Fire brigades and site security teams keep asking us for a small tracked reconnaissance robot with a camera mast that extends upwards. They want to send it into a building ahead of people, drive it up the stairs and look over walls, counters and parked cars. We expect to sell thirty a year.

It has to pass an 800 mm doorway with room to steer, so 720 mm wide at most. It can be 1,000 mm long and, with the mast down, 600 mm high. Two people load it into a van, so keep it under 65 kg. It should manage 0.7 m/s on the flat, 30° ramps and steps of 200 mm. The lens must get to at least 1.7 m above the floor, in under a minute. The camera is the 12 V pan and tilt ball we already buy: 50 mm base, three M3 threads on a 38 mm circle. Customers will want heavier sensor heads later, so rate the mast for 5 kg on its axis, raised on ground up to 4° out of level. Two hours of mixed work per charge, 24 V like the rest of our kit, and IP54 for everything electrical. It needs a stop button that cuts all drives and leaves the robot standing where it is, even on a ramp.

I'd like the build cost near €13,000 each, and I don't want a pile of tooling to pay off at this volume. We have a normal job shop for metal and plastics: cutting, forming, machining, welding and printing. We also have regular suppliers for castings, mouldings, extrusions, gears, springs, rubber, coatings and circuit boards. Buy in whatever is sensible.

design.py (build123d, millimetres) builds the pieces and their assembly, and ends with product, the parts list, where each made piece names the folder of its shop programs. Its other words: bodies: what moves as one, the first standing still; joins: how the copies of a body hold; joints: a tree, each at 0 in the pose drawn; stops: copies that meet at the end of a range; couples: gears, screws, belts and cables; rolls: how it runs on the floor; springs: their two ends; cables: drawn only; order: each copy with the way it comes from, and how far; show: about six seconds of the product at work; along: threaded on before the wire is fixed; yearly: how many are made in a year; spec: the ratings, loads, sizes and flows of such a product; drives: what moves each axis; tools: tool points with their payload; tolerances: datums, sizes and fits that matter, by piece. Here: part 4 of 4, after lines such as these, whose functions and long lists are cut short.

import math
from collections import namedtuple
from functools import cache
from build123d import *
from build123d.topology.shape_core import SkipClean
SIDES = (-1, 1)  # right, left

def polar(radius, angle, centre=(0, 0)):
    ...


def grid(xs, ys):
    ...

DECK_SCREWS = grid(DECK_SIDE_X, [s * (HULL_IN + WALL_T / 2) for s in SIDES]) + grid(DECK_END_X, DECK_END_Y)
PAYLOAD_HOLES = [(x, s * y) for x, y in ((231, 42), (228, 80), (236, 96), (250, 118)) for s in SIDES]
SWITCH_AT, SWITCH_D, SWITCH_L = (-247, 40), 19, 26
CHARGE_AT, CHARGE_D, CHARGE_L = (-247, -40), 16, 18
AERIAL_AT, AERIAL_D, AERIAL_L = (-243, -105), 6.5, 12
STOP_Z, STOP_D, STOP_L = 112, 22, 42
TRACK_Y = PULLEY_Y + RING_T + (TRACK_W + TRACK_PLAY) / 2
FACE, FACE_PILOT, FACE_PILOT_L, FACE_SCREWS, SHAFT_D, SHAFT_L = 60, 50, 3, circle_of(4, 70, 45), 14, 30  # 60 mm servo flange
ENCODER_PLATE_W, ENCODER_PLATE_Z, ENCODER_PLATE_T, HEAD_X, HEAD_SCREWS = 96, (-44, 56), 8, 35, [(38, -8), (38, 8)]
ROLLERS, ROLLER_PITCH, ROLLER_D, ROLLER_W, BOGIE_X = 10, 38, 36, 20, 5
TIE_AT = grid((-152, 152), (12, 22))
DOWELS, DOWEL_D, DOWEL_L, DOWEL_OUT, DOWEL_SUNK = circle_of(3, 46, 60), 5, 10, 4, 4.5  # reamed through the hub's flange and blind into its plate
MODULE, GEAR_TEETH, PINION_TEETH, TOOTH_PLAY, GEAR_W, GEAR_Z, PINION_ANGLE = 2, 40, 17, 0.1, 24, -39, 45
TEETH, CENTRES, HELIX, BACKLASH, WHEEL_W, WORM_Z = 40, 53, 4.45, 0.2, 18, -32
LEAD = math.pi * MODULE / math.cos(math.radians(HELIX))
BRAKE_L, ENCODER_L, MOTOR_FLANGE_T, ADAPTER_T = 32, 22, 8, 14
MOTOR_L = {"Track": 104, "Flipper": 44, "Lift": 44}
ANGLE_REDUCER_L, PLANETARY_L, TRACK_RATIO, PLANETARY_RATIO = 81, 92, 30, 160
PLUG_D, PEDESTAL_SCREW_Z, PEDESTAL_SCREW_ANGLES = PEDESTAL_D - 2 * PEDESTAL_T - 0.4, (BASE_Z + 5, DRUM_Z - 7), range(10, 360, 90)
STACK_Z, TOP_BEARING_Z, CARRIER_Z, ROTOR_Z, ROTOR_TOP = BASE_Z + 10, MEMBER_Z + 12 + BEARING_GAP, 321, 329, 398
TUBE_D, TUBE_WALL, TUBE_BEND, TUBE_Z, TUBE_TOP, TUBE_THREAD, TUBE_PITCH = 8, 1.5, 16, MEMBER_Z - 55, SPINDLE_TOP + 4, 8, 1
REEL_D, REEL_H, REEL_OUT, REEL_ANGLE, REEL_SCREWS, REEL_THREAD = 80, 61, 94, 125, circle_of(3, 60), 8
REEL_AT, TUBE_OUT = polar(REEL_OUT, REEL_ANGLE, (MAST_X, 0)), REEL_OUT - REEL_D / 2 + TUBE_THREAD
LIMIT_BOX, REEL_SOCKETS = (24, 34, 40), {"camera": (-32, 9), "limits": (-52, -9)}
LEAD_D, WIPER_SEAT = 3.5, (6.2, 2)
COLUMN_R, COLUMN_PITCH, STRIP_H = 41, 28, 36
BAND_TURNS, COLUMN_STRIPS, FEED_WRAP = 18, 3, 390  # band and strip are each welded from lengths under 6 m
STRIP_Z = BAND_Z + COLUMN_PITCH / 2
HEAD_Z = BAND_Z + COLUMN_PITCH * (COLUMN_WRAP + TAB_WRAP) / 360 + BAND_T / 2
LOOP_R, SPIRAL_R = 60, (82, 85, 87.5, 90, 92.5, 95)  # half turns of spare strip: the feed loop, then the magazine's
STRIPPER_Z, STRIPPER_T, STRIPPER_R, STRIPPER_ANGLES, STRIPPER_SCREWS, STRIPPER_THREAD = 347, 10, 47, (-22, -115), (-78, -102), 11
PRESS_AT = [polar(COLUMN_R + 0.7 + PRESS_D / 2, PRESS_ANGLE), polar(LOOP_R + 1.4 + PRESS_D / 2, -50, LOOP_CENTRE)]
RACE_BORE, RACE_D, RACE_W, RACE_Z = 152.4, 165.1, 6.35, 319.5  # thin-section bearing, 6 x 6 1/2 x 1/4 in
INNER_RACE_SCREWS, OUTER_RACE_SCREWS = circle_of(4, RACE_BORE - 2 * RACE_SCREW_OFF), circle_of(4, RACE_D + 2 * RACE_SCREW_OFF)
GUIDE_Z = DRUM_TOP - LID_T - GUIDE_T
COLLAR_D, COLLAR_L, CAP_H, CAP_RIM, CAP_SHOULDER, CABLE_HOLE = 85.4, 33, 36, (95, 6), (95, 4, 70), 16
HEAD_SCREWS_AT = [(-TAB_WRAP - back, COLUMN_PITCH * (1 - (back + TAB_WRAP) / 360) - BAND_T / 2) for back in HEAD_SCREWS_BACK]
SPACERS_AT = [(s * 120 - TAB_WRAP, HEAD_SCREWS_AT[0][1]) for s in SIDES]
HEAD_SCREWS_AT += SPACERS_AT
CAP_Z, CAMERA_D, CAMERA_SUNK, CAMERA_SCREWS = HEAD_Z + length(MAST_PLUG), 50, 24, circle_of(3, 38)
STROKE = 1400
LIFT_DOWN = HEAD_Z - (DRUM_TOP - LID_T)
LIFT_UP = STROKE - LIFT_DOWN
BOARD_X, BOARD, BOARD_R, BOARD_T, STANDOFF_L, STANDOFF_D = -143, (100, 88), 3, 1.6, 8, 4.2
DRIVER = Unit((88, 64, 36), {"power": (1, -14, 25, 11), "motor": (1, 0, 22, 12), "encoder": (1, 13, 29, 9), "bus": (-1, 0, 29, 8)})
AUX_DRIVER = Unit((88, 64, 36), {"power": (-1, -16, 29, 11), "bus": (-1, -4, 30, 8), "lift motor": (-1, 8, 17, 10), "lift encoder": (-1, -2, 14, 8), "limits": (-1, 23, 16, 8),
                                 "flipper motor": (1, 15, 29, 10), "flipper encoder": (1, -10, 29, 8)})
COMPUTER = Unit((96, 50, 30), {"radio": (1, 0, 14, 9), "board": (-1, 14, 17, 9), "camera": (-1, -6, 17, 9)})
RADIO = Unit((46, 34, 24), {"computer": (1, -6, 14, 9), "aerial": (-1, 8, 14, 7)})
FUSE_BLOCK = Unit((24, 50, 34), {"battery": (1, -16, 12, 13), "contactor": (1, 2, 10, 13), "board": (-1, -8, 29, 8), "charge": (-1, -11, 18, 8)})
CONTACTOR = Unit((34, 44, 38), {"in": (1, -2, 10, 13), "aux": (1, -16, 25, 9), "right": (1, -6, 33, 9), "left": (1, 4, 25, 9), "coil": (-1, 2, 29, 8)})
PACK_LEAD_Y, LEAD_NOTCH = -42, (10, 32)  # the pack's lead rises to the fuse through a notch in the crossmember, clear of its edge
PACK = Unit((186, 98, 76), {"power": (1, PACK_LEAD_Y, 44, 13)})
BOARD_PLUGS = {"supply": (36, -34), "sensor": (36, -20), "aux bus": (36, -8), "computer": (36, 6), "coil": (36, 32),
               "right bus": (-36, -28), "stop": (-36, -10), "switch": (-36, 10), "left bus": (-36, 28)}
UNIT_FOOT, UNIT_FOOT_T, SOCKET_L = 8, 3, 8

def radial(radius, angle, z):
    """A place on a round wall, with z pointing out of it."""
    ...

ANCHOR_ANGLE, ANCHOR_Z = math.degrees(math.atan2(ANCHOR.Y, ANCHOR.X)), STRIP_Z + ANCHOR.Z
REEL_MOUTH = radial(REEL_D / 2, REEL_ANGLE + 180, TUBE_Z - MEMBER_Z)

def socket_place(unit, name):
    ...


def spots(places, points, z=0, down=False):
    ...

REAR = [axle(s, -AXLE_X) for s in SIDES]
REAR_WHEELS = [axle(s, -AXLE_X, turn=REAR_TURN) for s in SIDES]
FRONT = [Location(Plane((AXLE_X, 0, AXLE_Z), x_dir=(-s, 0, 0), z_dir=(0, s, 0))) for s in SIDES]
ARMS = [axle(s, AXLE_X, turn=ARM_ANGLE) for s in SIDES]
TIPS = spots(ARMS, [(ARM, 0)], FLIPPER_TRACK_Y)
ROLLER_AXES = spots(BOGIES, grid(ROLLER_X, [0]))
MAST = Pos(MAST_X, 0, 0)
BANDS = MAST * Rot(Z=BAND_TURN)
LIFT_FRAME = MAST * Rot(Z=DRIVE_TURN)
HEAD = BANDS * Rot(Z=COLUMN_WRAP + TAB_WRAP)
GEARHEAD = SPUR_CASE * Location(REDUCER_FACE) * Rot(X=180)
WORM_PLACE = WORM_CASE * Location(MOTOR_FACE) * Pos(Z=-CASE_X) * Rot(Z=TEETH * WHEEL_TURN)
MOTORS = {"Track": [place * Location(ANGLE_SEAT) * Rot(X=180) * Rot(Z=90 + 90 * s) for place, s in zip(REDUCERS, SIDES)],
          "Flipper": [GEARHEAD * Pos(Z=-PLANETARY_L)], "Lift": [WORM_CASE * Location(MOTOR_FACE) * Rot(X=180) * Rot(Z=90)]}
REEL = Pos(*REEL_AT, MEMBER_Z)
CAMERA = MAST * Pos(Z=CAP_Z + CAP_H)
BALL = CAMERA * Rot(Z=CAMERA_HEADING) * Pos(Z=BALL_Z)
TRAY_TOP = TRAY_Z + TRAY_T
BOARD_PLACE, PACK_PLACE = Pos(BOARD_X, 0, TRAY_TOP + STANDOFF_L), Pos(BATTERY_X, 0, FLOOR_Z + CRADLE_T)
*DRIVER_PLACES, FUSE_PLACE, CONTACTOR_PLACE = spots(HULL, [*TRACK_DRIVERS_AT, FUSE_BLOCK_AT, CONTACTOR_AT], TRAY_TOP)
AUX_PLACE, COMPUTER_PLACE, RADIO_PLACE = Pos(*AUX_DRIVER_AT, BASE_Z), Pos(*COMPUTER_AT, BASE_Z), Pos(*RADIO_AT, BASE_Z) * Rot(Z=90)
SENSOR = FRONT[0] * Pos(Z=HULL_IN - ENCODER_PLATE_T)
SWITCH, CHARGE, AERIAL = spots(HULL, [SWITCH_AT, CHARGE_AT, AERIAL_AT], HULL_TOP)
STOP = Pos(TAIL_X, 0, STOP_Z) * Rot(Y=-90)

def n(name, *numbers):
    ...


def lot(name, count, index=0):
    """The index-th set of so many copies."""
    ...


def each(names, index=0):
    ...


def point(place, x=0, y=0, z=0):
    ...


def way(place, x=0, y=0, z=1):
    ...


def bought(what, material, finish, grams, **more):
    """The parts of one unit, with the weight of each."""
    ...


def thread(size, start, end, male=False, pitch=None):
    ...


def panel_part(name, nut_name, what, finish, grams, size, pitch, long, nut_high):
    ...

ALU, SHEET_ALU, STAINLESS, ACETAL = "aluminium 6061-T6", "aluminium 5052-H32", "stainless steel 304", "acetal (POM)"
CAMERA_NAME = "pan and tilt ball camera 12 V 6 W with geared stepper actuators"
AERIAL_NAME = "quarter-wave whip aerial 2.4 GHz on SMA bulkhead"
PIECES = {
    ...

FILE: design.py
    **bought("encoder magnet ring 28 x 46 x 10", STAINLESS, "steel", {"Magnet ring": 60}),
    **bought(CAMERA_NAME, "ASA", "white plastic", {"Camera base": 60}, threads=[thread(3, [x, y, -CAMERA_SUNK], [x, y, 7 - CAMERA_SUNK]) for x, y in CAMERA_SCREWS]),
    **bought(CAMERA_NAME, "ASA", "white plastic", {"Camera cup": 20}),
    **bought(CAMERA_NAME, "ASA", "#141416 plastic", {"Camera shell": 45}),
    **bought(CAMERA_NAME, "ASA", "#2c2c2e plastic", {"Camera drum": 35}),
    **bought(CAMERA_NAME, "glass", "clear", {"Camera lens": 1}),
    **bought("lithium battery pack 24 V 20 Ah 480 Wh, 60 A rated, 120 A peak, with protection board and thermistor", "ABS V0", "#1f4f9e plastic", {"Battery": 2600}),
    **bought("servo driver 24 V, 20 A rated, 40 A peak, CAN, brake output", ALU, "black paint", {"Track driver": 260}),
    **bought("two-axis servo driver 24 V, 2 x 12 A, CAN, brake outputs", ALU, "black paint", {"Flipper and lift driver": 260}),
    **bought("two-pole distribution block 32 V with 50 A, 7.5 A and 5 A fuses and a 10 A blocking diode", "PA6-GF30 V0", "black plastic", {"Fuse block": 90}),
    **bought("DC contactor 100 A with 24 V 3 W coil, on a two-pole distribution base", "PA6-GF30 V0", "grey plastic", {"Contactor": 140}),
    **bought("embedded computer 12 V 10 W with tilt sensor and video encoder", ALU, "aluminium", {"Computer": 220}),
    **bought("video and data radio 12 V 5 W", ALU, "aluminium", {"Radio": 70}),
    **panel_part("Main switch", "Switch nut", "latching push switch 19 mm 24 V 5 A IP67", "stainless steel", 30, SWITCH_D, 1, 12, 3),
    **panel_part("Charge socket", "Socket nut", "charge socket GX16 29.4 V 5 A with cap", "nickel", 24, CHARGE_D, 1, 10, 3),
    **panel_part("Aerial", "Aerial nut", AERIAL_NAME, "nickel", 10, AERIAL_D, 0.7, 10, 2),
    **bought(AERIAL_NAME, "ASA", "#141416 plastic", {"Aerial whip": 2}),
    **panel_part("Stop button", "Stop nut", "latching emergency stop switch 22 mm with two opening contacts 24 V 5 A IP65", "#c0281e plastic", 48, STOP_D, 1, 14, 5)}

NAMES = ("right", "left")
ACROSS, UPWARD, DOWNWARD, FORWARD, BACKWARD = [0, 1, 0], [0, 0, 1], [0, 0, -1], [1, 0, 0], [-1, 0, 0]
TOOTHED_BAND = ["End band-1", "Middle band-1", "End band-2"]
STRIPS = ["Spare strip-1"] + lot("Column strip", COLUMN_STRIPS)
CAMERA_PARTS = each(["Camera base", "Camera cup", "Camera shell", "Camera drum", "Camera lens"])


def motor_parts(axis, index=0):
    return each([f"{axis} motor", f"{axis} motor rotor", f"{axis} brake", f"{axis} encoder"], index)


def reducer_parts(axis, index=0):
    return each([f"{axis} reducer", f"{axis} reducer output", f"{axis} reducer input"], index)


def bearing(name, *numbers):
    return n(f"{name} bearing outer", *numbers) + n(f"{name} bearing inner", *numbers)


def arm_parts(i):
    return (each(["Flipper hub", "Flipper plate", "Inner plate", "Shaft screw", "Skid A", "Skid B", "Tip carrier", "Flipper track", "Flipper cord"], i) + lot("Plate screw", 6, i) + lot("Skid screw", 4, i) + lot("Skid screw", 4, i + 2)
            + lot("Hub dowel", len(DOWELS), i)
            + [copy for name in ("Inner post", "Outer post", "Tip washer", "Tip bolt", "Tip nut") for copy in lot(name, 2, i)] + lot("Tip bearing outer", 2, i))


def hinge(name, on, place, axis, **more):
    return {"name": name, "type": "hinge", "on": on, "moves": name, "at": point(place), "axis": axis, **more}


BODIES = {
    "hull": [],
    "flippers": (each(["Flipper shaft", "Shaft circlip", "Magnet ring", "Clutch key", "Clutch hub", "Clutch nut", "Flipper gear"])
                 + lot("Clutch seal", 2) + lot("Hub key", 2) + lot("Shaft bearing inner", 4) + arm_parts(0) + arm_parts(1)),
    "flipper pinion": each(["Flipper pinion", "Pinion bearing inner", "Flipper reducer output"]),
    "flipper motor": each(["Flipper motor rotor", "Flipper reducer input"]),
    "lift rotor": (each(["Spindle", "Spindle spacer", "Rotor", "Rotor plate", "Stripper", "Worm wheel", "Key", "Long key", "Tube seal"])
                   + [copy for name in ("Cable bush", "Locknut", "Spindle bearing inner", "Roller pin", "Stripper screw") for copy in lot(name, 2)]),
    "lift worm": each(["Worm", "Worm bearing inner", "Worm end bearing inner", "Lift motor rotor"]),
    "retaining roller": ["Press roller-1"], "guide roller": ["Press roller-2"],
    "magazine": each(["Magazine", "Anchor screw", "Magazine bearing outer"]) + lot("Race screw", len(OUTER_RACE_SCREWS)),
    "lift": each(["Mast plug", "Lead gland", "Mast collar", "Cap", "Camera base"]) + TOOTHED_BAND + lot("Collar screw", len(HEAD_SCREWS_AT)) + lot("Collar spacer", len(SPACERS_AT)) + lot("Camera screw", 3),
    "pan": each(["Camera cup", "Camera shell"]), "tilt": each(["Camera drum", "Camera lens"])}
JOINTS = [
    hinge("flippers", "hull", FRONT[0], [0, -1, 0], range=[-180, 180]),
    hinge("flipper pinion", "hull", GEARHEAD, [0, -1, 0]),
    hinge("flipper motor", "hull", MOTORS["Flipper"][0], [0, -1, 0]),
    {"name": "lift", "type": "slide", "on": "hull", "moves": "lift", "at": point(MAST, z=GUIDE_Z), "axis": UPWARD, "range": [-LIFT_DOWN, LIFT_UP]},
    hinge("lift rotor", "hull", MAST * Pos(Z=TOP_BEARING_Z), UPWARD),
    hinge("lift worm", "hull", WORM_PLACE, way(WORM_PLACE)),
    *[hinge(name, "lift rotor", at, UPWARD) for name, at in zip(("retaining roller", "guide roller"), spots([BANDS], PRESS_AT, STRIP_Z))],
    hinge("magazine", "hull", MAST * Pos(Z=RACE_Z), UPWARD),
    hinge("pan", "lift", CAMERA, UPWARD, range=[-175, 175]),
    hinge("tilt", "pan", BALL, way(BALL, 0, -1, 0), range=[-25, 85])]
COUPLES = [
    {"follows": "flipper pinion", "drive": "flippers", "ratio": -GEAR_TEETH / PINION_TEETH, "between": ["Flipper pinion-1", "Flipper gear-1"]},
    {"follows": "flipper motor", "drive": "flipper pinion", "ratio": PLANETARY_RATIO, "between": ["Flipper reducer input-1", "Flipper reducer output-1"], "unit": True},
    {"follows": "lift rotor", "drive": "lift", "ratio": -360 / COLUMN_PITCH, "between": ["Rotor-1", "End band-1"]},
    {"follows": "lift worm", "drive": "lift rotor", "ratio": TEETH, "between": ["Worm-1", "Worm wheel-1"]}]
# The lift's motor and worm give the rotor 5.7 N m, twice that at peak. At a friction of 0.2 the rotor takes 3.1 N m at the rated force, and 2.4 N m
# with the payload at full height on a 5 degree slope; on more, the tilt sensor lets the mast only come down.
DRIVES = [
    {"joint": "flippers", "by": ["Flipper motor-1", "Flipper motor rotor-1"], "rated": 100, "peak": 125, "speed": 45, "brake": True},
    {"joint": "lift", "by": ["Lift motor-1", "Lift motor rotor-1"], "rated": 250, "peak": 400, "speed": 35, "brake": True},
    {"joint": "pan", "by": ["Camera base-1", "Camera cup-1"], "rated": 0.15, "peak": 0.2, "speed": 45},
    {"joint": "tilt", "by": ["Camera shell-1", "Camera drum-1"], "rated": 0.15, "peak": 0.2, "speed": 45}]
# The hull is TIG welded; the lengths of band and strip are laser welded, and the seams planished.
# Axle housings, sleeves, the collar's spacers and the pedestal's foot go on with non-setting sealant, screws with sealing thread locker,
# and the gears' teeth, the rotor and the toothed band are greased, the clutch's linings not; none of that is listed
JOINS = [[plate, panel, "weld"] for plate in lot("Side plate", 2) for panel in each(["Floor", "Nose", "Tail"])]
JOINS += [["Floor-1", other, "weld"] for other in each(["Nose", "Tail", "Battery cradle"])] + [[f"Ledge-{k + 1}", f"Side plate-{k % 2 + 1}", "weld"] for k in range(4)]
JOINS += [[f"Clinch nut-{k + 1}", "Nose-1" if k > 1 else "Tail-1", "press"] for k in range(4)] + [["Battery pad-1", "Tray-1", "glue"], ["Deck gasket-1", "Deck-1", "glue"], ["Magnet ring-1", "Flipper shaft-1", "glue"]]
JOINS += [["Drain tube-1", "Lift base-1", "glue"], ["Drain grommet-1", "Floor-1", "snap"], ["Shaft circlip-1", "Flipper shaft-1", "snap"]]
JOINS += [[lower, upper, "weld"] for lengths in (TOOTHED_BAND, STRIPS) for lower, upper in zip(lengths, lengths[1:])]
PRESSED = [*[(copy, "Tray-1") for copy in lot("Standoff", 4)], *[(copy, "Drum lid-1") for copy in lot("Lid stud", 4)],
           *[(copy, "Lift base-1") for copy in lot("Spindle bearing outer", 2) + ["Spindle seal-1"]], *[(copy, "Spindle-1") for copy in lot("Spindle bearing inner", 2) + lot("Cable bush", 2) + ["Tube seal-1"]],
           *[(f"{name} bearing {part}-1", holder) for name in ("Worm", "Worm end") for part, holder in (("outer", "Gearcase-1"), ("inner", "Worm-1"))],
           *[(copy, "Flipper gearcase-1") for copy in each(["Pilot ring", "Needle bearing", "Pinion bearing outer"])], ("Pinion bearing inner-1", "Flipper pinion-1"), ("Worm end cap-1", "Gearcase-1"), ("Wiper cap-1", "Cable tube-1")]
for i, side in enumerate(NAMES):
    BODIES[f"{side} track"] = (each(["Rear axle", "Axle key", "Rear hub", "Axle washer", "Axle screw", "Main pulley", "Flange ring", "Track reducer output"], i)
                               + lot("Axle bearing inner", 2, i) + lot("Axle spacer", 2, i) + lot("Rear hub screw", 6, i) + lot("Ring screw", 7, i))
    BODIES[f"{side} motor"] = each(["Track motor rotor", "Track reducer input"], i)
    BODIES[f"{side} front wheel"] = (each(["Front hub", "Flipper pulley"], i) + each(["Main pulley", "Flange ring", "Shaft bearing outer"], i + 2) + n("Flange ring", i + 5) + lot("Hub bearing outer", 2, i)
                                     + lot("Front hub screw", 6, i) + lot("Cup screw", 6, i) + lot("Ring screw", 7, i + 2) + lot("Ring screw", 7, i + 4))
    BODIES[f"{side} tip wheel"] = n("Tip axle", i + 1) + lot("Tip wheel", 2, i) + lot("Tip screw", 2, i) + lot("Tip bearing inner", 2, i)
    JOINTS += [hinge(f"{side} track", "hull", REAR[i] * Pos(Z=TRACK_Y), ACROSS), hinge(f"{side} motor", "hull", MOTORS["Track"][i], FORWARD),
               hinge(f"{side} front wheel", "hull", FRONT[i] * Pos(Z=TRACK_Y), ACROSS), hinge(f"{side} tip wheel", "flippers", TIPS[i], ACROSS)]
    COUPLES += [{"follows": f"{side} motor", "drive": f"{side} track", "ratio": TRACK_RATIO, "between": each(["Track reducer input", "Track reducer output"], i), "unit": True},
                {"follows": f"{side} front wheel", "drive": f"{side} track", "between": n("Main pulley", i + 3, i + 1), "belt": f"Main track-{i + 1}"},
                {"follows": f"{side} tip wheel", "drive": f"{side} front wheel", "between": [f"Tip wheel-{2 * i + 1}", f"Flipper pulley-{i + 1}"], "belt": f"Flipper track-{i + 1}"}]
    DRIVES.append({"joint": f"{side} track", "by": each(["Track motor", "Track motor rotor"], i), "rated": 30, "peak": 60, "speed": 600, "brake": True})
    PRESSED += [(copy, f"Axle housing-{i + 1}") for copy in lot("Axle bearing outer", 2, i) + n("Axle seal", i + 1)]
    PRESSED += [(copy, f"Front sleeve-{i + 1}") for copy in each(["Shaft bearing outer", "Shaft seal"], i) + lot("Hub bearing inner", 2, i)]
    PRESSED += [(copy, f"Front hub-{i + 1}") for copy in lot("Hub bearing outer", 2, i)] + [(f"Shaft bearing outer-{i + 3}", f"Flipper pulley-{i + 1}")]
    PRESSED += [(copy, "Flipper shaft-1") for copy in n("Shaft bearing inner", i + 1, i + 3)] + [(copy, f"Tip carrier-{i + 1}") for copy in lot("Tip bearing outer", 2, i)]
    PRESSED += grid(lot("Hub dowel", len(DOWELS), i), each(["Flipper hub", "Flipper plate"], i))
    PRESSED += [(copy, f"Tip axle-{i + 1}") for copy in lot("Tip bearing inner", 2, i)]
    JOINS += [[f"Circlip-{i + 1}", f"Front sleeve-{i + 1}", "snap"], *[[*each([f"{name} track", f"{name} cord"], i), "overmould"] for name in ("Main", "Flipper")]]
    for k in range(ROLLERS * i, ROLLERS * (i + 1)):
        name = f"{side} roller {k % ROLLERS + 1}"
        BODIES[name] = each(["Roller axle", "Centre roller"], k) + lot("Roller", 2, k) + lot("Idler bearing inner", 2, k)
        JOINTS.append(hinge(name, "hull", ROLLER_AXES[k], ACROSS))
        PRESSED += [(copy, f"Roller axle-{k + 1}") for copy in lot("Roller", 2, k) + lot("Idler bearing inner", 2, k)] + list(zip(lot("Idler bearing outer", 2, k), lot("Roller rail", 2, i)))
JOINS += [[a, b, "press"] for a, b in PRESSED]


def put(copies, side=None, travel=30, **more):
    return {"put": [copies] if isinstance(copies, str) else copies, **({"from": side, "travel": travel} if side else {}), **more}


def group(name, *steps):
    return {"group": name, "steps": list(steps)}


def back(direction):
    return [-v for v in direction]


def worm_gear():
    end = way(WORM_PLACE)
    return group("worm gear", put("Gearcase-1"), put(bearing("Worm end", 1), end, 90), put("Worm wheel-1", UPWARD, 55), put("Worm-1", end, 90, lead=LEAD, at=point(WORM_PLACE)),
                 put(bearing("Worm", 1), end), put("Worm end cap-1", back(end), 20))


def flipper_drive():
    """Built whole on the bench, then slid along the wall under the nose."""
    inward = back(ACROSS)
    return [group("sealed gear", put("Flipper gear-1"), put("Clutch seal-1", inward, 10), put("Clutch seal-2", ACROSS, 10)),
            group("clutch", put("Clutch hub-1"), put("@sealed gear", inward, 65), put("Clutch nut-1", inward, 35)),
            group("pinion", put("Flipper pinion-1"), put(bearing("Pinion", 1), inward)),
            group("flipper drive", put("Flipper gearcase-1"), put("Needle bearing-1", ACROSS), put("@clutch", ACROSS, 75), put("Pilot ring-1", ACROSS), put("@pinion", inward, 65),
                  put(reducer_parts("Flipper"), inward, 35), *[put(f"Gearhead screw-{k + 1}", path=[[0, -20, 0], way(GEARHEAD, x, y, 0)]) for k, (x, y) in enumerate(FACE_SCREWS)],
                  put(motor_parts("Flipper"), inward, 35), put(lot("Motor screw", 4, 3), inward, 20)),
            put("@flipper drive", path=UNDER_NOSE)]


def track_drive(i):
    k, out, inward = i + 1, [0, SIDES[i], 0], [0, -SIDES[i], 0]
    return [group(f"axle {k}", put(f"Axle housing-{k}"), put(bearing("Axle", 2 * k - 1), inward, 55), put(f"Rear axle-{k}", inward, 105), put(f"Axle spacer-{2 * k - 1}", out, 65),
                  put(bearing("Axle", 2 * k), out, 55), put(f"Axle spacer-{2 * k}", out, 40), put(f"Axle seal-{k}", out, 40), put(f"Axle key-{k}", way(REAR_WHEELS[i], 1, 0, 0), 10)),
            put(f"@axle {k}", out), put(f"Draw washer-{k}", BACKWARD), put(f"Draw screw-{k}", BACKWARD), put(lot("Housing screw", 4, i), out),
            group(f"track drive {k}", put(reducer_parts("Track", i)), put(motor_parts("Track", i), FORWARD, 35), put(lot("Motor screw", 4, i), FORWARD, 20)),
            put(f"@track drive {k}", path=[[0, -(SHAFT_L + 2) * SIDES[i], 0], [110, 0, 0], [0, 0, 130]]), put(lot("Reducer screw", 4, i), out, 45)]


def sleeve_steps(i):
    k, out, inward = i + 1, [0, SIDES[i], 0], [0, -SIDES[i], 0]
    return [group(f"sleeve {k}", put(f"Front sleeve-{k}"), put(bearing("Shaft", k), inward)), put(f"@sleeve {k}", out, 180), put(lot("Sleeve screw", 4, i), out)]


def belt(name, k):
    return group(f"{name} belt {k}", put(f"{name} cord-{k}"), put(f"{name} track-{k}", in_place="poured"))


def running_gear(i):
    k, out, inward = i + 1, [0, SIDES[i], 0], [0, -SIDES[i], 0]
    near, far = ([2 * (ROLLERS * i + j) + end for j in range(ROLLERS)] for end in (1, 2))
    tie_screws = lot("Tie screw", 2 * len(TIE_AT), i)
    return [group(f"bogie {k}", put(f"Roller rail-{2 * k - 1}"), put(lot("Rail tie", len(TIE_AT), i), ACROSS), put(tie_screws[::2], back(ACROSS)),
                  put(bearing("Idler", *near), back(ACROSS)), put(lot("Roller axle", ROLLERS, i), ACROSS), put(lot("Centre roller", ROLLERS, i), ACROSS, 50),
                  put(f"Roller rail-{2 * k}", ACROSS), put(tie_screws[1::2], ACROSS), put(bearing("Idler", *far), ACROSS), put(n("Roller", *near), back(ACROSS)), put(n("Roller", *far), ACROSS),
                  put(each(["Bracket A", "Bracket B"], i), UPWARD), put(lot("Rail screw", 8, i), UPWARD)),
            put(f"@bogie {k}", out), put(lot("Bracket bolt", 8, i), out),
            group(f"rear wheel {k}", put(f"Main pulley-{k}"), put(f"Rear hub-{k}", out, 40), put(lot("Rear hub screw", 6, i), out)),
            put(f"@rear wheel {k}", out, 80), put(f"Axle washer-{k}", out), put(f"Axle screw-{k}", out),
            group(f"front wheel {k}", put(f"Front hub-{k}"), put(bearing("Hub", 2 * k - 1), inward), put(bearing("Hub", 2 * k), out, 45), put(f"Main pulley-{k + 2}", inward, 75), put(lot("Front hub screw", 6, i), out, 40)),
            put(f"@front wheel {k}", out, 170), put(f"Circlip-{k}", out, 100), belt("Main", k), put(f"@Main belt {k}", in_place="wound"),
            put(n("Flange ring", k, k + 2), out, 80), put(lot("Ring screw", 7, i) + lot("Ring screw", 7, i + 2), out),
            put(f"Flipper pulley-{k}", out, 85), put(lot("Cup screw", 6, i), out, 80), put(bearing("Shaft", k + 2), out, 80)]


def flipper(i):
    """The limp track is laid round the skids and slid into the pulley's open grooves; the second tip wheel goes in last, so that one stands on each side of its lugs."""
    k, out, inward = i + 1, [0, SIDES[i], 0], [0, -SIDES[i], 0]
    return [belt("Flipper", k),
            group(f"skids {k}", put(f"Inner plate-{k}"), put(each(["Skid A", "Skid B"], i), out), put(lot("Skid screw", 4, i + 2), inward), put(f"@Flipper belt {k}", in_place="wound")),
            put(f"@skids {k}", out, 70), put(f"Flange ring-{k + 4}", out), put(lot("Ring screw", 7, i + 4), out), put(f"Hub key-{k}", way(ARMS[i], 1, 0, 0), 10),
            group(f"tip {k}", put(f"Tip carrier-{k}"), put(bearing("Tip", 2 * k - 1), out), put(f"Tip axle-{k}", inward, 45), put(bearing("Tip", 2 * k), inward),
                  put(f"Tip wheel-{2 * k - 1}", out), put(f"Tip screw-{2 * k - 1}", out)),
            group(f"arm {k}", put(f"Flipper hub-{k}"), put(lot("Hub dowel", len(DOWELS), i), out), put(f"Flipper plate-{k}", out), put(lot("Plate screw", 6, i), out), put(lot("Tip washer", 2, i), out),
                  put(lot("Tip bolt", 2, i), out, 85), put(lot("Outer post", 2, i), inward, 80), put(f"@tip {k}", inward, 80), put(lot("Inner post", 2, i), inward)),
            put(f"@arm {k}", out, 80), put(lot("Tip nut", 2, i), inward), put(lot("Skid screw", 4, i), out), put(f"Shaft screw-{k}", out),
            put(f"Tip wheel-{2 * k}", inward), put(f"Tip screw-{2 * k}", inward)]


def welded_coil(name, lengths):
    """Welded end to end on the bench, to be wound in by turning the rotor."""
    return group(name, put(lengths[0]), *[put(copy, in_place="wound") for copy in lengths[1:]])


def radially(name, first, place, angles):
    return [put(f"{name}-{first + k}", way(place, *polar(1, angle), 0), 12) for k, angle in enumerate(angles)]


UNDER_NOSE = [[-62, 0, 0], [0, 0, 135]]
ORDER = [
    put("Floor-1"), put("Battery cradle-1", UPWARD), put("Side plate-1", back(ACROSS)), put("Side plate-2", ACROSS), put(lot("Ledge", 4), UPWARD, 90),
    *[group(panel, put(f"{panel}-1"), put(lot("Clinch nut", 2, k), DOWNWARD, 10)) for k, panel in enumerate(("Tail", "Nose"))], put("@Tail", UPWARD, 100), put("@Nose", UPWARD, 100),
    put(each(["Main switch", "Charge socket"]), UPWARD), put(each(["Aerial", "Aerial whip"]), UPWARD), put(each(["Switch nut", "Socket nut", "Aerial nut"]), path=[[0, 0, -30], [90, 0, 0], [0, 0, 60]]),
    put("Stop button-1", BACKWARD, 50), put("Stop nut-1", path=[[160, 0, 0], [0, 0, 100]]),
    *track_drive(0), *track_drive(1),

    group("sensor", put("Encoder plate-1"), put("Flipper angle sensor-1", ACROSS), put(lot("Sensor screw", 2), ACROSS)), put("@sensor", path=UNDER_NOSE), *flipper_drive(), *sleeve_steps(1),
    group("shaft", put("Flipper shaft-1"), put("Clutch key-1", way(ARMS[1], 1, 0, 0), 10), put("Magnet ring-1", back(ACROSS), 200)), put("@shaft", back(ACROSS), 450), *sleeve_steps(0),
    put("Shaft seal-1", back(ACROSS), 105), put("Shaft seal-2", ACROSS, 105),
    worm_gear(), group("reel", put(each(["Cable reel", "Limit switch"])), put("Cable tube-1", way(REEL_MOUTH), 12)),
    group("wiper", put("Wiper cap-1"), put("Lead wiper-1", DOWNWARD, 10)),
    group("lift drive", put("Lift base-1"), put(bearing("Spindle", 2), UPWARD, 130), put("Spindle-1", UPWARD, 205), put("Spindle spacer-1", DOWNWARD, 170), put(bearing("Spindle", 1), DOWNWARD, 60),
          put("Cable bush-1", DOWNWARD), put("Cable bush-2", UPWARD), put("Tube seal-1", UPWARD),
          put("Spindle seal-1", UPWARD, 165), put("Key-1", way(BANDS, 1, 0, 0), 10), put("Crossmember-1", DOWNWARD, 70), put("@worm gear", DOWNWARD, 60), put(lot("Base screw", 4), UPWARD), put("Locknut-1", DOWNWARD),
          put(motor_parts("Lift"), way(WORM_PLACE), 35), put(lot("Motor screw", 4, 2), way(WORM_PLACE), 20), put("@reel", DOWNWARD, TUBE_TOP), put(lot("Reel screw", len(REEL_SCREWS)), UPWARD), put("@wiper", UPWARD),
          put("Pedestal-1", UPWARD, 295), *radially("Pedestal screw", 1, LIFT_FRAME, PEDESTAL_SCREW_ANGLES)),
    put("Drain grommet-1", DOWNWARD, 10), put("@lift drive", UPWARD, 140), put(lot("Member screw", 4), UPWARD), put("Drain tube-1", DOWNWARD, 90),
    *running_gear(0), *running_gear(1), put("Shaft circlip-1", ACROSS, 70), *flipper(0), *flipper(1),
    put(each(["Flipper and lift driver", "Computer", "Radio"]), UPWARD, 70), put(n("Unit screw", *range(9, 15)), UPWARD), put("Battery-1", UPWARD, 135),
    group("tray", put("Tray-1"), put(lot("Standoff", 4), DOWNWARD), put("Battery pad-1", DOWNWARD), put(each(["Control board", "Fuse block", "Contactor"]) + lot("Track driver", 2), UPWARD),
          put(lot("Board screw", 4) + lot("Unit screw", 8), UPWARD)),
    put("@tray", UPWARD, 60), put(lot("Tray screw", 4), UPWARD),
    group("deck", put("Deck-1"), put("Deck gasket-1", DOWNWARD)), put("@deck", UPWARD, 230),
    put(lot("Deck screw", len(DECK_SCREWS)) + lot("Blanking screw", len(PAYLOAD_HOLES)) + lot("Corner screw", 2), UPWARD),
    group("rotor", put("Rotor plate-1"), put("Rotor-1", UPWARD), put("Stripper-1", UPWARD, 55), *radially("Stripper screw", 1, BANDS, STRIPPER_SCREWS),
          put(lot("Press roller", 2), UPWARD, 85), put(lot("Roller pin", 2), UPWARD, 90)),
    group("lid", put("Drum lid-1"), put(lot("Lid stud", 4), UPWARD), put("Column guide-1", DOWNWARD), put(lot("Drum post", 4), DOWNWARD)),
    welded_coil("toothed band", TOOTHED_BAND), welded_coil("strip", STRIPS),
    group("magazine", put("Magazine-1"), put(bearing("Magazine", 1), DOWNWARD), put(lot("Race screw", len(OUTER_RACE_SCREWS)), DOWNWARD)),
    group("drum", put("Drum floor-1"), put("@magazine", UPWARD), put(lot("Race screw", len(INNER_RACE_SCREWS), 1), UPWARD, 50),
          put("@rotor", UPWARD, 60), put("@toothed band", in_place="wound"), put("@strip", in_place="wound"),
          *radially("Anchor screw", 1, BANDS, [ANCHOR_ANGLE]), put("Drum wall-1", UPWARD, STROKE), put("@lid", UPWARD, STROKE), put(lot("Post screw", 4), DOWNWARD)),
    put("Long key-1", way(BANDS, 1, 0, 0), 10), put("@drum", UPWARD, 240), *radially("Pedestal screw", 5, LIFT_FRAME, PEDESTAL_SCREW_ANGLES), put("Locknut-2", UPWARD, STROKE),
    group("head", put("Mast plug-1"), put("Lead gland-1", DOWNWARD, 45), put("Cap-1", UPWARD), put(CAMERA_PARTS, UPWARD), put(lot("Camera screw", 3), DOWNWARD, 55),
          *radially("Collar spacer", 1, HEAD, [angle for angle, _ in SPACERS_AT]), put("Mast collar-1", DOWNWARD, 40)),
    put("@head", UPWARD, 40), *radially("Collar screw", 1, HEAD, [angle for angle, _ in HEAD_SCREWS_AT])]


def plug(place, unit, name):
    return place * socket_place(unit, name) * Pos(Z=SOCKET_L)


def board_plug(name):
    return BOARD_PLACE * Pos(*BOARD_PLUGS[name], BOARD_T + 2)


def motor_plug(axis, index=0, encoder=False):
    return MOTORS[axis][index] * radial(FACE / 2 + SOCKET_L, 0, -MOTOR_L[axis] - (BRAKE_L + ENCODER_L / 2 if encoder else BRAKE_L / 2))


def reel_plug(name):
    return REEL * Pos(*REEL_SOCKETS[name], SOCKET_L)


def terminals(place, long):
    return place * Pos(Z=-long) * Rot(X=180)


def cable(d, colour, start, lead_out, *corners, end, lead_in):
    """Straight out of each plug, then from corner to corner with bends of over three diameters."""
    line = [Vector(*p) for p in (point(start), point(start, z=lead_out), *corners, point(end, z=lead_in), point(end))]
    line = [p for k, p in enumerate(line) if k == 0 or (p - line[k - 1]).length > 0.5]
    runs = [(b - a).normalized() for a, b in zip(line, line[1:])]
    through = [(line[0], runs[0])]
    for corner, before, after in zip(line[1:], runs, runs[1:]):
        tangent = BEND_DIAMETERS * d * math.tan(math.radians(before.get_angle(after)) / 2)
        through += [(corner - before * tangent, before), (corner + after * tangent, after)] if tangent > 0.1 else []
    return {"d": d, "finish": f"{colour} rubber", "through": [["hull", [round(v, 2) for v in p], [round(v, 3) for v in run]] for p, run in [*through, (line[-1], runs[-1])]]}


# The looms: signals run high under the deck.
BEND_DIAMETERS, LOOM_Z, OVER_Z, PLUG_Z = 3.1, TRAY_TOP + 29, 180, TRAY_TOP + STANDOFF_L + BOARD_T + 2
LOW, HIGH = LOOM_Z - PLUG_Z, OVER_Z - PLUG_Z
# The reel keeps the camera's lead taut up to the gland in the head; the plug's housing goes on once the lead is threaded.
CAMERA_LEAD = {"d": LEAD_D, "finish": "grey rubber", "through": [
    *[["hull", point(MAST, *polar(out, REEL_ANGLE), TUBE_Z), way(REEL_MOUTH)] for out in (TUBE_OUT, TUBE_BEND)],
    *[["hull", point(MAST, z=z), UPWARD] for z in (TUBE_Z + TUBE_BEND, TUBE_TOP)],
    *[["lift", point(MAST, z=z), UPWARD] for z in (CAP_Z, CAP_Z + CAP_H - CAMERA_SUNK)]]}
CABLES = [
    cable(8, "red", plug(PACK_PLACE, PACK, "power"), 25, end=plug(FUSE_PLACE, FUSE_BLOCK, "battery"), lead_in=64),
    cable(8, "red", plug(FUSE_PLACE, FUSE_BLOCK, "contactor"), 31, end=plug(CONTACTOR_PLACE, CONTACTOR, "in"), lead_in=26),
    cable(5, "red", plug(FUSE_PLACE, FUSE_BLOCK, "charge"), 6, (-104, -48.5, 157), (-212, -48.5, 148), end=terminals(CHARGE, CHARGE_L), lead_in=17),
    cable(4, "red", plug(FUSE_PLACE, FUSE_BLOCK, "board"), 29, end=board_plug("supply"), lead_in=LOW),
    cable(4, "grey", plug(CONTACTOR_PLACE, CONTACTOR, "coil"), 24, end=board_plug("coil"), lead_in=LOW),
    cable(4, "grey", board_plug("switch"), LOW, (-215, 22, LOOM_Z), (-215, 22, 140), end=terminals(SWITCH, SWITCH_L), lead_in=17),
    cable(4, "yellow", board_plug("stop"), LOW, (-228, -10, LOOM_Z), (-228, 0, STOP_Z), end=terminals(STOP, STOP_L), lead_in=52),
    cable(4, "grey", board_plug("sensor"), HIGH, (-20, -20, OVER_Z), (20, -110, OVER_Z), (60, -120, OVER_Z), (240, -120, OVER_Z), end=SENSOR * Pos(HEAD_X, 12, -4) * Rot(X=-90), lead_in=42),
    cable(4, "violet", board_plug("aux bus"), HIGH, (-14, -8, OVER_Z), (8, -60, OVER_Z), end=plug(AUX_PLACE, AUX_DRIVER, "bus"), lead_in=20),
    cable(5, "grey", board_plug("computer"), HIGH, (12, 6, OVER_Z), (16, 106, OVER_Z), end=plug(COMPUTER_PLACE, COMPUTER, "board"), lead_in=20),
    cable(5, "blue", plug(COMPUTER_PLACE, COMPUTER, "radio"), 27, end=plug(RADIO_PLACE, RADIO, "computer"), lead_in=20),
    cable(3, "black", plug(RADIO_PLACE, RADIO, "aerial"), 11, (161, -114, 170), (110, -126, 174), (-215, -126, 174), (-215, -120, 152), end=terminals(AERIAL, AERIAL_L), lead_in=19),
    cable(6, "red", plug(CONTACTOR_PLACE, CONTACTOR, "left"), 19, end=plug(DRIVER_PLACES[1], DRIVER, "power"), lead_in=77),
    cable(6, "red", plug(CONTACTOR_PLACE, CONTACTOR, "right"), 19, (-14, -108, 174), (-55, -108, 174), end=plug(DRIVER_PLACES[0], DRIVER, "power"), lead_in=8),
    cable(6, "red", plug(CONTACTOR_PLACE, CONTACTOR, "aux"), 36, end=plug(AUX_PLACE, AUX_DRIVER, "power"), lead_in=43),
    cable(5, "orange", motor_plug("Flipper"), 13, end=plug(AUX_PLACE, AUX_DRIVER, "flipper motor"), lead_in=6),
    cable(4, "green", motor_plug("Flipper", encoder=True), 11, end=plug(AUX_PLACE, AUX_DRIVER, "flipper encoder"), lead_in=6),
    cable(5, "orange", motor_plug("Lift"), 17, end=plug(AUX_PLACE, AUX_DRIVER, "lift motor"), lead_in=6),
    cable(4, "green", motor_plug("Lift", encoder=True), 14, end=plug(AUX_PLACE, AUX_DRIVER, "lift encoder"), lead_in=16),
    cable(4, "grey", reel_plug("limits"), 14, (6, PACK_LEAD_Y, 141), end=plug(AUX_PLACE, AUX_DRIVER, "limits"), lead_in=38),
    cable(4, "grey", reel_plug("camera"), 15, end=plug(COMPUTER_PLACE, COMPUTER, "camera"), lead_in=2),
    CAMERA_LEAD]
for i, side in enumerate(NAMES):
    CABLES += [cable(7, "orange", plug(DRIVER_PLACES[i], DRIVER, "motor"), 22, end=motor_plug("Track", i), lead_in=23),
               cable(5, "green", plug(DRIVER_PLACES[i], DRIVER, "encoder"), 12, end=motor_plug("Track", i, True), lead_in=30),
               cable(4, "violet", board_plug(f"{side} bus"), LOW, (-210, SIDES[i] * 28, LOOM_Z), end=plug(DRIVER_PLACES[i], DRIVER, "bus"), lead_in=15)]

product = {
    "name": "Tracked reconnaissance robot with helical band mast", "yearly": 30,
    "pieces": PIECES, "bodies": BODIES, "joins": JOINS, "joints": JOINTS, "couples": COUPLES, "drives": DRIVES, "order": ORDER,
    # Each flipper hub is screwed to its plate for drilling and reaming the dowels' holes, and the two stay a marked pair.
    "tolerances": {"together": [["Flipper hub", "Flipper plate"]]},
    # The limit switch ends the stroke 5 before each stop.
    "stops": [{"joint": "lift", "at": -LIFT_DOWN, "between": ["Mast collar-1", "Column guide-1"]}, {"joint": "lift", "at": LIFT_UP, "between": ["End band-1", "Rotor plate-1"]}],
    "springs": [*[{"copy": band, "from": ["hull", point(MAST, z=STACK_Z)], "to": ["lift", point(MAST, z=HEAD_Z)]} for band in TOOTHED_BAND],
                *[{"copy": strip, "from": ["hull", point(MAST, z=STRIP_Z - STRIP_H / 2)], "to": ["lift", point(MAST, z=HEAD_Z + COLLAR_L)]} for strip in STRIPS[1:]],
                {"copy": "Spare strip-1", "from": ["magazine", point(BANDS, *polar(SPIRAL_R[0], ANCHOR_ANGLE), ANCHOR_Z)], "to": ["lift rotor", point(BANDS, COLUMN_R, 0, STRIP_Z)]}],
    "rolls": {"along": FORWARD, "wheels": [[f"{side} track", f"Main track-{i + 1}"] for i, side in enumerate(NAMES)]},
    # 24 V 60 A, battery: to the 50 A fuse, then the contactor, then the three drivers, by red pairs of silicone leads (6 mm2 trunk, 4 mm2 branches).
    # 24 V 2 A, from the 5 A fuse to the control board, switched by the main switch. The board makes 12 V 2 A (computer, radio, camera) and 5 V 0.5 A (logic, angle sensor).
    # 29.4 V 5 A, charge socket: through a 7.5 A fuse and a blocking diode in the fuse block to the battery, so its pins are dead.
    # All other cables have several cores. Each motor and its brake hang on an orange cable from their driver, each encoder on a green one; the drivers take orders over the violet CAN cables.
    # The stop button, on the yellow cable, has two contacts. One lies in series with the contactor's coil: it cuts the drivers, and all brakes close.
    # The other lies in the camera's 12 V supply, whose cores come with the computer's cable from the board and cross to the camera's plug beside it.
    # The lift's driver reports the mast down only when the limit switch and the lift motor's encoder agree; the board lets tracks and flippers move only then.
    # The flipper angle sensor goes to the board, the limit switch to the lift's driver, the camera with its pan and tilt motors over the reel's slip ring to the computer,
    # the computer to the radio and aerial.
    "cables": CABLES,
    "tools": [{"on": "Cap-1", "at": point(BALL), "payload_kg": 5}],
    "show": [{"move": {"lift": -LIFT_DOWN + 5}, "seconds": 1.5}, {"move": {"flippers": 60, "roll": 400}, "seconds": 1.5}, {"move": {"flippers": 0}, "seconds": 0.7},
             {"move": {"lift": 0}, "seconds": 1.5}, {"move": {"pan": 120, "tilt": 45}, "seconds": 0.8}, {"move": {"pan": -60, "tilt": 0}, "seconds": 0.8}],
    "spec": {"grams": 50000, "volts": 24, "ip": 54}}
